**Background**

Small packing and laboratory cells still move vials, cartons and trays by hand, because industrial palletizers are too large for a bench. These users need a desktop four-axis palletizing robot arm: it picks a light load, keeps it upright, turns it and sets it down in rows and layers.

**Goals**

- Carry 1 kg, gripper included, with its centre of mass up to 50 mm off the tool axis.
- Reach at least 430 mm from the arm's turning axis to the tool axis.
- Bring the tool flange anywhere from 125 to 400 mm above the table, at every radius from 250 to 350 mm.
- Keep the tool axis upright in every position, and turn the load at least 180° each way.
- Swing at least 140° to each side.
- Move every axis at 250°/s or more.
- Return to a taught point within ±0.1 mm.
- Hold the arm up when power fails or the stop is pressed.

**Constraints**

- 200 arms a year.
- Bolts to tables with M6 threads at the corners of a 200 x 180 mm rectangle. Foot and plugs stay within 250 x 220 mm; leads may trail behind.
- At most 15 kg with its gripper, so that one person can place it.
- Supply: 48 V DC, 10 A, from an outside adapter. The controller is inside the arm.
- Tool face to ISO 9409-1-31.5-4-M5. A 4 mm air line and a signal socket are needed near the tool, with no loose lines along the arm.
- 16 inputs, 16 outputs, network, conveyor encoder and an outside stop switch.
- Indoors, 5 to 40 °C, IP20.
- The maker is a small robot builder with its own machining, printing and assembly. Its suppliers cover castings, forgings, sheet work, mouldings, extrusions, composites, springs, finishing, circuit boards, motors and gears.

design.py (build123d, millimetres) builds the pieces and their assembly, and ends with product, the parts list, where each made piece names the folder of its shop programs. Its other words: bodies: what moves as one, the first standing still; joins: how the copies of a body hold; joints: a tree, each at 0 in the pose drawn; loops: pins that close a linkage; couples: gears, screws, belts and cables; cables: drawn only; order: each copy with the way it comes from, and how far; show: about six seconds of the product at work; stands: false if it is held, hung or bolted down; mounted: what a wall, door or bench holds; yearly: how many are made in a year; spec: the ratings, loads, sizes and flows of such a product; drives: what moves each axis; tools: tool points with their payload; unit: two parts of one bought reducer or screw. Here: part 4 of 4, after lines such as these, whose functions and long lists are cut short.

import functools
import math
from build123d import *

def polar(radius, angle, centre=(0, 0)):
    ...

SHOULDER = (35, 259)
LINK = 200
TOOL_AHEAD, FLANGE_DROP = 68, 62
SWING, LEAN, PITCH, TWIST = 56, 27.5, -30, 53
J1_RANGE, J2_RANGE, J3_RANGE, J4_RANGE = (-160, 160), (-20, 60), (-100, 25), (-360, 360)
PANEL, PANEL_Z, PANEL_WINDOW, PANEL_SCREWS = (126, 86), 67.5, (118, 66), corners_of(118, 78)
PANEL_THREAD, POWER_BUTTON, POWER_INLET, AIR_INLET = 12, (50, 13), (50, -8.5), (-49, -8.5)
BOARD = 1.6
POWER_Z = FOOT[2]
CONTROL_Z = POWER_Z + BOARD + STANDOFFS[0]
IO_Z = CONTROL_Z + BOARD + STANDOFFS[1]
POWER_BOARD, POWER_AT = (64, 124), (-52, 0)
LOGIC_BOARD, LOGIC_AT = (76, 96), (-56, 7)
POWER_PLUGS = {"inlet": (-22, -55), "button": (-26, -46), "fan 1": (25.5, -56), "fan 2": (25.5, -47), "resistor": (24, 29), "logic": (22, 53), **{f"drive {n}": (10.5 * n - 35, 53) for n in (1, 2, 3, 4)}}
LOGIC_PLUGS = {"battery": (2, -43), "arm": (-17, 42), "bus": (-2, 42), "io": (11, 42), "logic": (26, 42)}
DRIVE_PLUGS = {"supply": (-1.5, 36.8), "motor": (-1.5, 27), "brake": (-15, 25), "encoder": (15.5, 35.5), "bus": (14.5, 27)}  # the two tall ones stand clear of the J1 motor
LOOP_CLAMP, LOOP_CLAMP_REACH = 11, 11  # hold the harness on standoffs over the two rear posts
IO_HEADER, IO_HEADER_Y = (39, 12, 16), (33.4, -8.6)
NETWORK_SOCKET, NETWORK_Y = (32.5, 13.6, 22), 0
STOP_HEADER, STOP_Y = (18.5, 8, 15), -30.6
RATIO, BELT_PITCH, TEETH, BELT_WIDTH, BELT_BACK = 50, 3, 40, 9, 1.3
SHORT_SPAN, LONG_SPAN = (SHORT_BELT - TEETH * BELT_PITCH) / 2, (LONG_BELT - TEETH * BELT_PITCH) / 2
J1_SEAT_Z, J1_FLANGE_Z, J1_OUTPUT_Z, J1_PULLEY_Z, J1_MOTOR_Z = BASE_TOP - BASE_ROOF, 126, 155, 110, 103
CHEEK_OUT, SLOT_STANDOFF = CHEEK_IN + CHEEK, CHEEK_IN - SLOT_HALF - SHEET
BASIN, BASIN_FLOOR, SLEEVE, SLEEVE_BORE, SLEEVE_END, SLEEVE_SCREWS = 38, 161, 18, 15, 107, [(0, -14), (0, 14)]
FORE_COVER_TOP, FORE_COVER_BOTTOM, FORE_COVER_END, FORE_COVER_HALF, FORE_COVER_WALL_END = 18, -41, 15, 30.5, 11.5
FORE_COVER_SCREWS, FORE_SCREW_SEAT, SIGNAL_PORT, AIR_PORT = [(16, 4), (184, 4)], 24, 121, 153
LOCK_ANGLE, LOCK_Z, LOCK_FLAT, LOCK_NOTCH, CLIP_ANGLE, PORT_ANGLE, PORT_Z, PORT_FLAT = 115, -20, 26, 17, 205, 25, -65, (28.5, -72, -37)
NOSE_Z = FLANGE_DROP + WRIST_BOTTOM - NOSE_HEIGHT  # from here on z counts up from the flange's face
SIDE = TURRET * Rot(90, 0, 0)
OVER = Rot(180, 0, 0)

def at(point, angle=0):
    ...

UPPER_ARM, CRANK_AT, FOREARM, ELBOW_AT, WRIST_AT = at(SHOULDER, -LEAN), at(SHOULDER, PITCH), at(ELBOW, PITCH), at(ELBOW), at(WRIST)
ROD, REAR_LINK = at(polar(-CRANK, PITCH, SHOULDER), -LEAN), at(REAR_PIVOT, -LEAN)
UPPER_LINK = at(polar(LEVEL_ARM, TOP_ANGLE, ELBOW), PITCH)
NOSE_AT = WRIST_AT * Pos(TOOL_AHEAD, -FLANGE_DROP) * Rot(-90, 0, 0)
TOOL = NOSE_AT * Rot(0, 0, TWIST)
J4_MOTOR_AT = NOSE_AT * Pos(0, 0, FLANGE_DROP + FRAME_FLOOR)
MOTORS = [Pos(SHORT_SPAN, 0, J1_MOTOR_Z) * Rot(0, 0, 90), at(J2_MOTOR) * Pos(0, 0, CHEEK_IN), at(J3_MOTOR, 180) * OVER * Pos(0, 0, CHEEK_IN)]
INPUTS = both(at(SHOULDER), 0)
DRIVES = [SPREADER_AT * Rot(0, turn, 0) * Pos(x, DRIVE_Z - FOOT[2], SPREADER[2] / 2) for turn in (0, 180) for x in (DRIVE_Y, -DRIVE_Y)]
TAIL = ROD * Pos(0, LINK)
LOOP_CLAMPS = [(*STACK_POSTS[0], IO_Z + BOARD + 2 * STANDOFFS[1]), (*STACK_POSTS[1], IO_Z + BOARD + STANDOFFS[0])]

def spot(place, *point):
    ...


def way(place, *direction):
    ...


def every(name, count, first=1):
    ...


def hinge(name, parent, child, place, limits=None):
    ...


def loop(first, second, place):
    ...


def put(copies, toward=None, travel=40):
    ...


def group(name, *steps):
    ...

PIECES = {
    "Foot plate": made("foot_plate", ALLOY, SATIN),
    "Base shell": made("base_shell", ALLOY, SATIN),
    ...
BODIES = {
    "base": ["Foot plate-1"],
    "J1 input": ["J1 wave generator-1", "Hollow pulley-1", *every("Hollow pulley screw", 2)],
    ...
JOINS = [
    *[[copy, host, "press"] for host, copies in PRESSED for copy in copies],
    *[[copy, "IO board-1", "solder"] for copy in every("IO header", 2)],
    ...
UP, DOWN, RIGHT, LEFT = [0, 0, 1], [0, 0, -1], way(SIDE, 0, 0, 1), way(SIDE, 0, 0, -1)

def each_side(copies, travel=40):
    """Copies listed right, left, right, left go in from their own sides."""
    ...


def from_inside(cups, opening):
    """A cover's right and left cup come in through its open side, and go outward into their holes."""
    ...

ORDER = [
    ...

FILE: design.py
    put("@forearm cover", way(UPPER_LINK, 0, 1, 0), 80), *each_side(every("Forearm cover screw", 4)),
    group("rear cover", put("Rear cover-1"), *[step for name in ("Lower cup", "Upper cup") for step in from_inside(every(name, 2), way(REAR_LINK, 1, 0, 0))]),
    put("@rear cover", way(REAR_LINK, -1, 0, 0), 90), *each_side(every("Rear cover screw", 4)),
    *each_side(["Right turret cover-1", "Left turret cover-1"], 100), *each_side(every("Turret cover screw", 8)),
    group("changer", put("Changer head-1"), put("Tool pin-1", UP), put("Tube clip-1", way(TOOL, *polar(1, CLIP_ANGLE), 0))),
    put("@changer", DOWN), put(every("Tool screw", 4), DOWN),
    group("gripper", put("Gripper mount-1"), put("Air fitting-1", way(TOOL, *polar(1, PORT_ANGLE), 0)), put("Soft gripper-1", DOWN)),
    put("@gripper", DOWN), put("Lock screw-1", way(TOOL, *polar(1, LOCK_ANGLE), 0)), put("Vial-1", DOWN),
    put(every("Table washer", 2), UP), put(every("Table screw", 2), UP)]

# ---- Cables
BLACK_LEAD, GREY_LEAD, RED_LEAD, ORANGE_SLEEVE = "black rubber", "#7d8187 plastic", "#b3261e plastic", "#d8431a plastic"
BEND, LANE_R, LANES, FIRST_LANE, SLEEVE_AT = 3.2, 5, 7, 55, 7.2  # least bend in diameters; the lanes through J1 ring the air line
SLEEVED_ARCH = -25.7, [(-53, 61), (-20, 79), (10, 70.5)], [(-2, 16), (8, 15)]  # on the rear link, over the elbow, on the upper link
BARE_ARCH = -20, [(-50, 54), (-22, 68), (17, 62.5)], [(-8, 11.7)]
POWER, CONTROLLER, IN_OUT = (Pos(*POWER_AT, POWER_Z), POWER_PLUGS), (Pos(*LOGIC_AT, CONTROL_Z), LOGIC_PLUGS), (Pos(*LOGIC_AT, IO_Z), LOGIC_PLUGS)
AXIS = {axis: (drive, DRIVE_PLUGS) for axis, drive in zip((1, 4, 3, 2), DRIVES)}
LOOP_DROP, LOOP_OUT, LOOP_WIDE, LOOP_PITCH, LOOP_TWIST = 88, -48, 62, 4.6, 12  # the harness's two loops in the base


def cable(diameter, finish, *corners, bend=None):
    """Straight runs between (body, point) corners, each rounded to its bend, or as widely as its runs allow."""
    points = [Vector(*p) for _, p in corners]
    runs = [b - a for a, b in zip(points, points[1:])]
    turns = [0, *[math.tan(math.radians(a.get_angle(b)) / 2) for a, b in zip(runs, runs[1:])], 0]
    room = [run.length / max(a + b, 1e-6) for run, a, b in zip(runs, turns, turns[1:])]
    through = []
    for k, (body, _) in enumerate(corners):
        reach = turns[k] * min(bend or BEND * diameter, *room[max(k - 1, 0):k + 1])
        for side, run in zip((-1, 1), (runs[max(k - 1, 0)], runs[min(k, len(runs) - 1)])):
            point = points[k] + run.normalized() * side * reach
            if not through or math.dist(point, through[-1][1]) > 0.5:
                through.append([body, [round(v, 2) for v in point], [round(v, 4) for v in run.normalized()]])
    return {"d": diameter, "finish": finish, "through": through}


def along(body, place, *points):
    return [(body, spot(place, *p)) for p in points]


based, in_turret, on_link = functools.partial(along, "base", Location()), functools.partial(along, "turret", SIDE), functools.partial(along, "upper link", UPPER_LINK)


def pair(*corners):
    """A red and a black lead side by side."""
    return [cable(1.1, finish, *[(body, (x + shift, y + shift, z - shift)) for body, (x, y, z) in corners], bend=4.8) for finish, shift in ((RED_LEAD, 0.45), (BLACK_LEAD, -0.45))]


def out_of(board, name, rise, aside=0):
    """Straight up out of a board's header."""
    place, (x, y) = board[0], board[1][name]
    return along("base", place, (x + aside, y, BOARD), (x + aside, y, BOARD + rise))


def into(*header):
    return out_of(*header)[::-1]


def lane(number, high):
    """Up through the sleeve in J1. The harness is laid untwisted at J1 = 0, and the sleeve holds a fifth of its twist."""
    low, top = [(0, 0) if number is None else polar(LANE_R, FIRST_LANE + 360 * number / LANES - turn) for turn in (LOOP_TWIST, 0)]
    return [("base", (*low, SLEEVE_END)), ("turret", (*top, high))]


def slack_loop(side, outer, upper, number, high):
    """From a loop clamp round one side of the base into the sleeve: 300 mm between the clamp and the tie take J1's twist, and let the shell be lifted."""
    (x, y, z), a, b = LOOP_CLAMPS[side < 0], outer * LOOP_PITCH / 2, upper * LOOP_PITCH / 2
    x, z, wide, climb = x - LOOP_CLAMP_REACH - a, z + LOOP_CLAMP / 2 + 0.8 + b, side * (LOOP_WIDE + a), lane(number, high)
    return [*based((x, y - side * (22 + a), z), (x, wide, z), (LOOP_OUT + a, wide, z), (LOOP_OUT + a, side * (3 + a), LOOP_DROP + b), (*climb[0][1][:2], LOOP_DROP + b)), climb[1]]


def over_the_elbow(w):
    """The outer lines arch in their sleeves; the inner ones lie under them."""
    back, arch, ahead = SLEEVED_ARCH if abs(w) == SLEEVE_AT else BARE_ARCH
    return [*along("rear link", REAR_LINK, (back, 177, w), (back, 200, w)), *along("elbow", ELBOW_AT, *[(*p, w) for p in arch]), *on_link(*[(*p, w) for p in ahead])]


def up_the_arm(w):
    """In a slack bow behind the crank, then behind the rear link's web; w across from the middle."""
    return [*in_turret((-19, 212, w), (-20, 231, w), (-46, 256, w)), *along("rear link", REAR_LINK, (-28.5, -8, w), (-28.5, 28, w), (-30.5, 42, w), (-30.5, 163, w)), *over_the_elbow(w)]


def to_the_wrist(side):
    """Through the clamp on the upper link, then in a bow that feeds the wrist's pivot."""
    w = SLEEVE_AT * side
    return [*on_link((24, 12, w), (44, 4.5, 9 * side), (110, 4.5, 9 * side), (124, -3, 21 * side), (140, -17, 24 * side), (158, 2, 18 * side), (174, 12, w)), *along("wrist", WRIST_AT, (44.2, 45.2, w), (46, 20, 5 * side))]


def trailing(diameter, x, y, z, *bow):
    """From a plug on the panel down to the table."""
    return cable(diameter, BLACK_LEAD, *based((x, y, z), *bow, (-280, *bow[-1][1:])), bend=120)


CABLES = [
    # In the base
    cable(4.5, BLACK_LEAD, *based((-82, -50, 59), (-67, -50, 59), (-68, -54, 40)), *into(POWER, "inlet", 16)),  # inlet
    cable(2.5, BLACK_LEAD, *based((-82, -50, 80.5), (-54, -50, 80.5), (-56, -45, 36)), *into(POWER, "button", 16)),  # power button
    *pair(*based((-12, -80.5, 50.5), (-12, -80.5, 40)), *into(POWER, "fan 1", 20)),  # fan 1
    *pair(*based((12, -80.5, 50.5), (12, -80.5, 32), (-12, -79, 34)), *into(POWER, "fan 2", 18)),  # fan 2
    cable(2, RED_LEAD, *based((30, 58, 20), (23, 58, 20), (15, 76, 19), (-11, 78, 21), (-8, 36, 32)), *into(POWER, "resistor", 11, 2)),  # resistor
    cable(2, RED_LEAD, *based((74, 58, 20), (88, 58, 20), (78, 74, 42), (-17, 77, 39), (-29, 43, 39)), *into(POWER, "resistor", 21, -2)),  # resistor
    *pair(*based((37, -58, 21), (27, -58, 21), (25, -78, 22), (-14, -78, 24), (-42, -62, 60)), *into(CONTROLLER, "battery", 15)),  # battery
    cable(3, GREY_LEAD, *out_of(POWER, "logic", 17), *based((-29, 72, 31), (-30, 72, 62)), *into(CONTROLLER, "logic", 17)),  # logic
    cable(2.5, GREY_LEAD, *out_of(CONTROLLER, "io", 15), *based((-42, 66, 60), (-42, 66, 87)), *into(IN_OUT, "io", 15)),  # IO link
    cable(3.5, RED_LEAD, *out_of(POWER, "drive 1", 19), *based((-80, 66, 44), (-72, 76, 100), (-20, 72, 102), (38, 60, 101)), *into(AXIS[1], "supply", 28)),  # J1 supply
    cable(3.5, RED_LEAD, *out_of(POWER, "drive 2", 20), *based((-62, 72, 38), (-58, 70, 92)), *into(AXIS[2], "supply", 32)),  # J2 supply

    cable(3.5, RED_LEAD, *out_of(POWER, "drive 3", 21), *based((-50, 33, 36), (-16, 14, 37), (-16, -58, 37), (-36, -66, 62), (-36, -66, 92)), *into(AXIS[3], "supply", 32)),  # J3 supply
    cable(3.5, RED_LEAD, *out_of(POWER, "drive 4", 21), *based((-42, 29, 32), (-10, 0, 31), (-10, 0, 68), (22, 0, 68), (26, -40, 62), (41, -68, 62), (41, -68, 92)), *into(AXIS[4], "supply", 28)),  # J4 supply
    cable(2.5, GREY_LEAD, *out_of(CONTROLLER, "bus", 13), *based((-65, 66, 57), (-58, 62, 80), (-36, 34, 82)), *into(AXIS[2], "bus", 17, -1.5)),  # bus
    cable(2.5, GREY_LEAD, *out_of(AXIS[2], "bus", 12, 1.5), *based((-14, 20, 56), (-14, -48, 56)), *into(AXIS[3], "bus", 12, -1.5)),  # bus
    cable(2.5, GREY_LEAD, *out_of(AXIS[3], "bus", 20, 1.5), *based((-22, -56, 102), (22, -42, 104)), *into(AXIS[4], "bus", 12, -1.5)),  # bus
    cable(2.5, GREY_LEAD, *out_of(AXIS[4], "bus", 11, 1.5), *based((20, -20, 58), (20, 50, 58)), *into(AXIS[1], "bus", 11)),  # bus
    # The J1 motor's leads hang in bows, which let the shell be lifted
    cable(4.5, BLACK_LEAD, *out_of(AXIS[1], "motor", 30), *based((40, 72, 78), (78, 70, 92), (80, 46, 90), (SHORT_SPAN, 33.2, 88), (SHORT_SPAN, 33.2, 65))),  # J1 motor
    cable(3, GREY_LEAD, *out_of(AXIS[1], "encoder", 20), *based((28, 66, 56), (84, 60, 66), (84, 40, 46), (SHORT_SPAN, 33, 44), (SHORT_SPAN, 33, 23))),  # J1 encoder
    # Through J1 to the turret's motors
    cable(4.5, BLACK_LEAD, *out_of(AXIS[2], "motor", 48), *based((-52, 62, 104)), *slack_loop(-1, -1, -1, 4, 176), *in_turret((-9, 186, 4), (-19.6, 195, 4))),  # J2 motor
    cable(3, GREY_LEAD, *out_of(AXIS[2], "encoder", 34), *based((-42, 50, 110)), *slack_loop(-1, -1, 1, 3, 174), *in_turret((-11, 184, -29), (-19.6, 197, -38))),  # J2 encoder
    cable(4.5, BLACK_LEAD, *out_of(AXIS[3], "motor", 22), *based((-28, -52, 126)), *slack_loop(1, -1, -1, 1, 174), *in_turret((2.8, 190.5, -4))),  # J3 motor
    cable(3, GREY_LEAD, *out_of(AXIS[3], "encoder", 14), *based((-18, -55, 131)), *slack_loop(1, -1, 1, 2, 174), *in_turret((-3, 207, -12), (1, 203, 14), (3.5, 197, 22), (3.5, 197, 32))),  # J3 encoder
    # On up the arm
    cable(3.5, BLACK_LEAD, *out_of(AXIS[4], "motor", 22), *based((32, -62, 126)), *slack_loop(1, 1, -1, 6, 174), *in_turret((-6, 190, 14)), *up_the_arm(SLEEVE_AT), *to_the_wrist(1)),  # J4 motor
    cable(3, GREY_LEAD, *out_of(AXIS[4], "encoder", 12), *based((26, -46, 108), (22, -60, 131)), *slack_loop(1, 1, 1, 0, 174), *in_turret((-5, 193, 0)), *up_the_arm(-SLEEVE_AT), *to_the_wrist(-1)),  # J4 encoder
    cable(3, BLACK_LEAD, *out_of(CONTROLLER, "arm", 15), *based((-72, 70, 62), (-74, 72, 110)), *slack_loop(-1, 1, 1, 5, 174), *in_turret((-1, 189, 8)), *up_the_arm(2),
          *on_link((42, 12, 2), (64, 12, 22), (88, 10, 0), (SIGNAL_PORT - 6, 9.5, 0))),  # arm signals
    cable(4, "clear", *based((-92, 49, 59), (-78, 49, 59), (-82, 72, 68), (-85, 70, 90)), *slack_loop(-1, 1, -1, None, 174), *in_turret((-12, 200, 1)), *up_the_arm(-2),
          *on_link((42, 12, -2), (60, 12, -21), (78, 11, -4), (92, 4.5, -2), (130, 4.5, 0), (AIR_PORT - 2, 4.5, 0))),  # air line
    cable(2, GREY_LEAD, *on_link((SIGNAL_PORT + 4, 9.5, -4.5), (130, 11, -12), (146, 12, -27), (158, 13, -14), (168, 13.5, -2), (176, 12, 0)), *along("wrist", WRIST_AT, (44.2, 45.2, 0), (44.2, 29, 0), (TOOL_AHEAD - 6, 29, 0))),  # teach button
    *[cable(2, RED_LEAD, *out_of(AXIS[n], "brake", 13), into(AXIS[n], "motor", 13)[0]) for n in (1, 2, 3)],  # each brake's pair joins its motor's cable at the drive
    # Outside: the sleeves over the elbow, the gripper's air tube, and the leads to the air valve, the cell, the adapter, the network and the stop switch
    *[cable(10, ORANGE_SLEEVE, *over_the_elbow(w), bend=60) for w in (SLEEVE_AT, -SLEEVE_AT)],
    cable(4, "clear", *on_link((AIR_PORT, FORE_COVER_TOP + 2, 0), (AIR_PORT, 68, 0)), *along("wrist", WRIST_AT, (104, 126, 4), (140, 66, 14), (92, -2, 26)),
          *along("tool", TOOL * Rot(0, 0, CLIP_ANGLE), (33.2, 0, 16), (33.2, 0, -18), (28, -33, -54), (-8, -47, -69), (-56, -30, PORT_Z), (-64, 0, PORT_Z), (-35, 0, PORT_Z)), bend=70),
    trailing(4, -108, -AIR_INLET[0], PANEL_Z + AIR_INLET[1], (-140, 48, 60), (-195, 26, 46), (-255, 8, 2)),
    trailing(9, -109, IO_HEADER_Y[1], IO_Z + 7.6, (-120, -9, 84), (-142, -9, 98), (-205, -12, 58), (-265, -14, 4.5)),
    trailing(6, -102, -POWER_INLET[0], PANEL_Z + POWER_INLET[1], (-128, -48, 76), (-185, -40, 52), (-243, -32, 3)),
    trailing(5.5, -86, NETWORK_Y - 8, CONTROL_Z + 8.4, (-185, -8, 50), (-255, -6, 2.75)),
    trailing(4.5, -109, STOP_Y, CONTROL_Z + 5.6, (-150, -30, 41), (-190, -26, 37), (-245, -24, 2.25))]

product = {
    "name": "HUMI IP1000 four-axis palletizing robot arm",
    "yearly": 200,
    "pieces": PIECES,
    "bodies": BODIES,
    "joins": JOINS,
    "joints": [
        hinge("J1", "base", "turret", Pos(0, 0, J1_SEAT_Z), [a - SWING for a in J1_RANGE]),
        hinge("J2", "turret", "upper arm", at(SHOULDER) * OVER, [a - LEAN for a in J2_RANGE]),
        hinge("J3", "turret", "crank", at(SHOULDER), [a - PITCH for a in J3_RANGE]),
        hinge("elbow", "upper arm", "forearm", ELBOW_AT),
        hinge("crank pin", "crank", "push rod", ROD),
        hinge("rear pivot", "turret", "rear link", REAR_LINK),
        hinge("elbow level", "upper arm", "elbow", ELBOW_AT),
        hinge("upper pivot", "elbow", "upper link", UPPER_LINK),
        hinge("wrist level", "forearm", "wrist", WRIST_AT),
        hinge("J4", "wrist", "tool", NOSE_AT * Pos(0, 0, NOSE_Z + 3), [a - TWIST for a in J4_RANGE]),
        hinge("J1 input", "base", "J1 input", Pos(0, 0, J1_FLANGE_Z)),
        hinge("J2 input", "turret", "J2 input", INPUTS[0] * Pos(0, 0, CHEEK_OUT) * OVER),
        hinge("J3 input", "turret", "J3 input", INPUTS[1] * Pos(0, 0, CHEEK_OUT) * OVER),
        hinge("J1 rotor", "base", "J1 rotor", MOTORS[0]),
        hinge("J2 rotor", "turret", "J2 rotor", MOTORS[1] * OVER),
        hinge("J3 rotor", "turret", "J3 rotor", MOTORS[2] * OVER),
        hinge("J4 rotor", "wrist", "J4 rotor", J4_MOTOR_AT)],
    "loops": [loop("push rod", "forearm", TAIL), loop("rear link", "elbow", REAR_LINK * Pos(0, LINK)), loop("upper link", "wrist", UPPER_LINK * Pos(LINK, 0))],
    "couples": [
        {"follows": "J1 input", "drive": "J1", "ratio": RATIO + 1, "between": ["J1 wave generator-1", "J1 gear output-1"], "unit": True},
        *[{"follows": f"J{n + 1} input", "drive": f"J{n + 1}", "ratio": -RATIO, "between": [f"Wave generator-{n}", f"Gear output-{n}"], "unit": True} for n in (1, 2)],
        {"follows": "J4 rotor", "drive": "J4", "ratio": -RATIO, "between": ["J4 wave generator-1", "J4 gear output-1"], "unit": True},
        *[{"follows": f"J{n} rotor", "drive": f"J{n} input", "between": [f"Pulley-{n}", driven], "belt": belt}
          for n, driven, belt in ((1, "Hollow pulley-1", "Short belt-1"), (2, "Input pulley-1", "Long belt-1"), (3, "Input pulley-2", "Short belt-2"))]],
    # The strain wave units, not the motors, set the torques. A brake that drops at full speed puts 26 N m on a size 17 unit, which bears 48 N m for a moment
    "drives": [*[{"joint": f"J{n}", "by": [f"Servo motor-{n}", f"Servo rotor-{n}"], "rated": 11, "peak": 23, "speed": speed, "brake": True} for n, speed in ((1, 300), (2, 290), (3, 290))],
               {"joint": "J4", "by": ["J4 motor-1", "J4 rotor-1"], "rated": 1.8, "peak": 3.3, "speed": 300, "brake": False}],
    "tools": [{"on": "Tool flange-1", "at": spot(TOOL, 0, 0, 0), "payload_kg": 1}],
    # Rails
    #   48 V 10 A: from the mains adapter by the inlet cable, through the power board's 15 A fuse, its precharge and its stop relay, and by a supply cable to each drive board;
    #     the controller holds the four motors to 300 W together, so that the whole arm stays within the adapter's 480 W
    #   24 V 1.5 A: the power board's converter, switched by the power button; to the two fans by their pairs, to the controller by the logic cable, on to the IO board by its link;
    #     what leaves the robot passes a fuse of 0.5 A on the controller or 0.75 A on the IO board
    #   5 V 0.5 A and 3.3 V 1 A: converters on the controller; 12 V 0.5 A, 5 V 0.5 A and 3.3 V 0.6 A: converters on each drive board; 3.3 V 0.1 A: a regulator on the IO board
    #   3.6 V, microamperes: the encoder battery, by its pair to the controller, through a resistor and a diode, and on by the bus and encoder cables
    # Motors, brakes and encoders
    #   The leads through J1 are loose, fine-stranded FEP cores in a thin braid, without a jacket; they are threaded before their contacts go into the plugs' housings
    #   J1, J2, J3, held to their rated 5.5 A to spare the gears: drive boards 1, 4 and 3, by each axis's motor cable, 3 x 0.75 mm2 of 1.6 with the brake's 2 x 0.14 mm2 of 0.8
    #   Their brakes, 48 V 0.13 A, shut when dead: the same boards' brake outputs
    #   J4, held to 1 A to spare its gear: drive board 2, by the J4 motor cable, 3 x 0.25 mm2 of 1.1
    #   Four absolute encoders: each drive board's RS-485 port, by the axis's encoder cable, three twisted pairs of 0.08 mm2 of 0.6; the drives answer to the controller on the CAN bus cable
    #   Braking resistor: the power board's chopper and its 1 A fuse, by its two leads
    # Inputs
    #   Stop switch: by its lead to the stop plug. It feeds the stop line in the bus cable, without which each drive's gates shut its bridge and drop its brake,
    #     and, in series with the controller's software stop, the relay's coil and the precharge; the controller reads the bus back by the logic cable
    #   Teach button and the forearm's signal socket: the controller, by the arm signals cable, six cores like an encoder's
    #   Conveyor encoder and network: sockets on the controller; 16 inputs and 16 outputs: the IO board's plugs
    # Air
    #   From the cell's valve, which an output switches, by the panel's union and the air line to the forearm's elbow, and on by the clear tube and the mount's bores to the gripper
    "cables": CABLES,
    "order": ORDER,
    "stands": False,
    "mounted": ["Foot plate-1", *every("Table screw", 2)],
    "show": [{"move": {"J2": 10, "J3": -22}, "seconds": 1}, {"move": {"J2": -15, "J3": 10}, "seconds": 0.8}, {"move": {"J1": -165, "J4": 90}, "seconds": 1.6},
             {"move": {"J2": 28, "J3": -8}, "seconds": 1}, {"move": {"J2": -15, "J3": 20}, "seconds": 0.8}, {"move": {"J1": 0, "J2": 0, "J3": 0, "J4": 0}, "seconds": 1.6}],
    "spec": {"grams": 11500, "volts": 48, "watts": 480, "ip": 20, "ambient": 45},
}
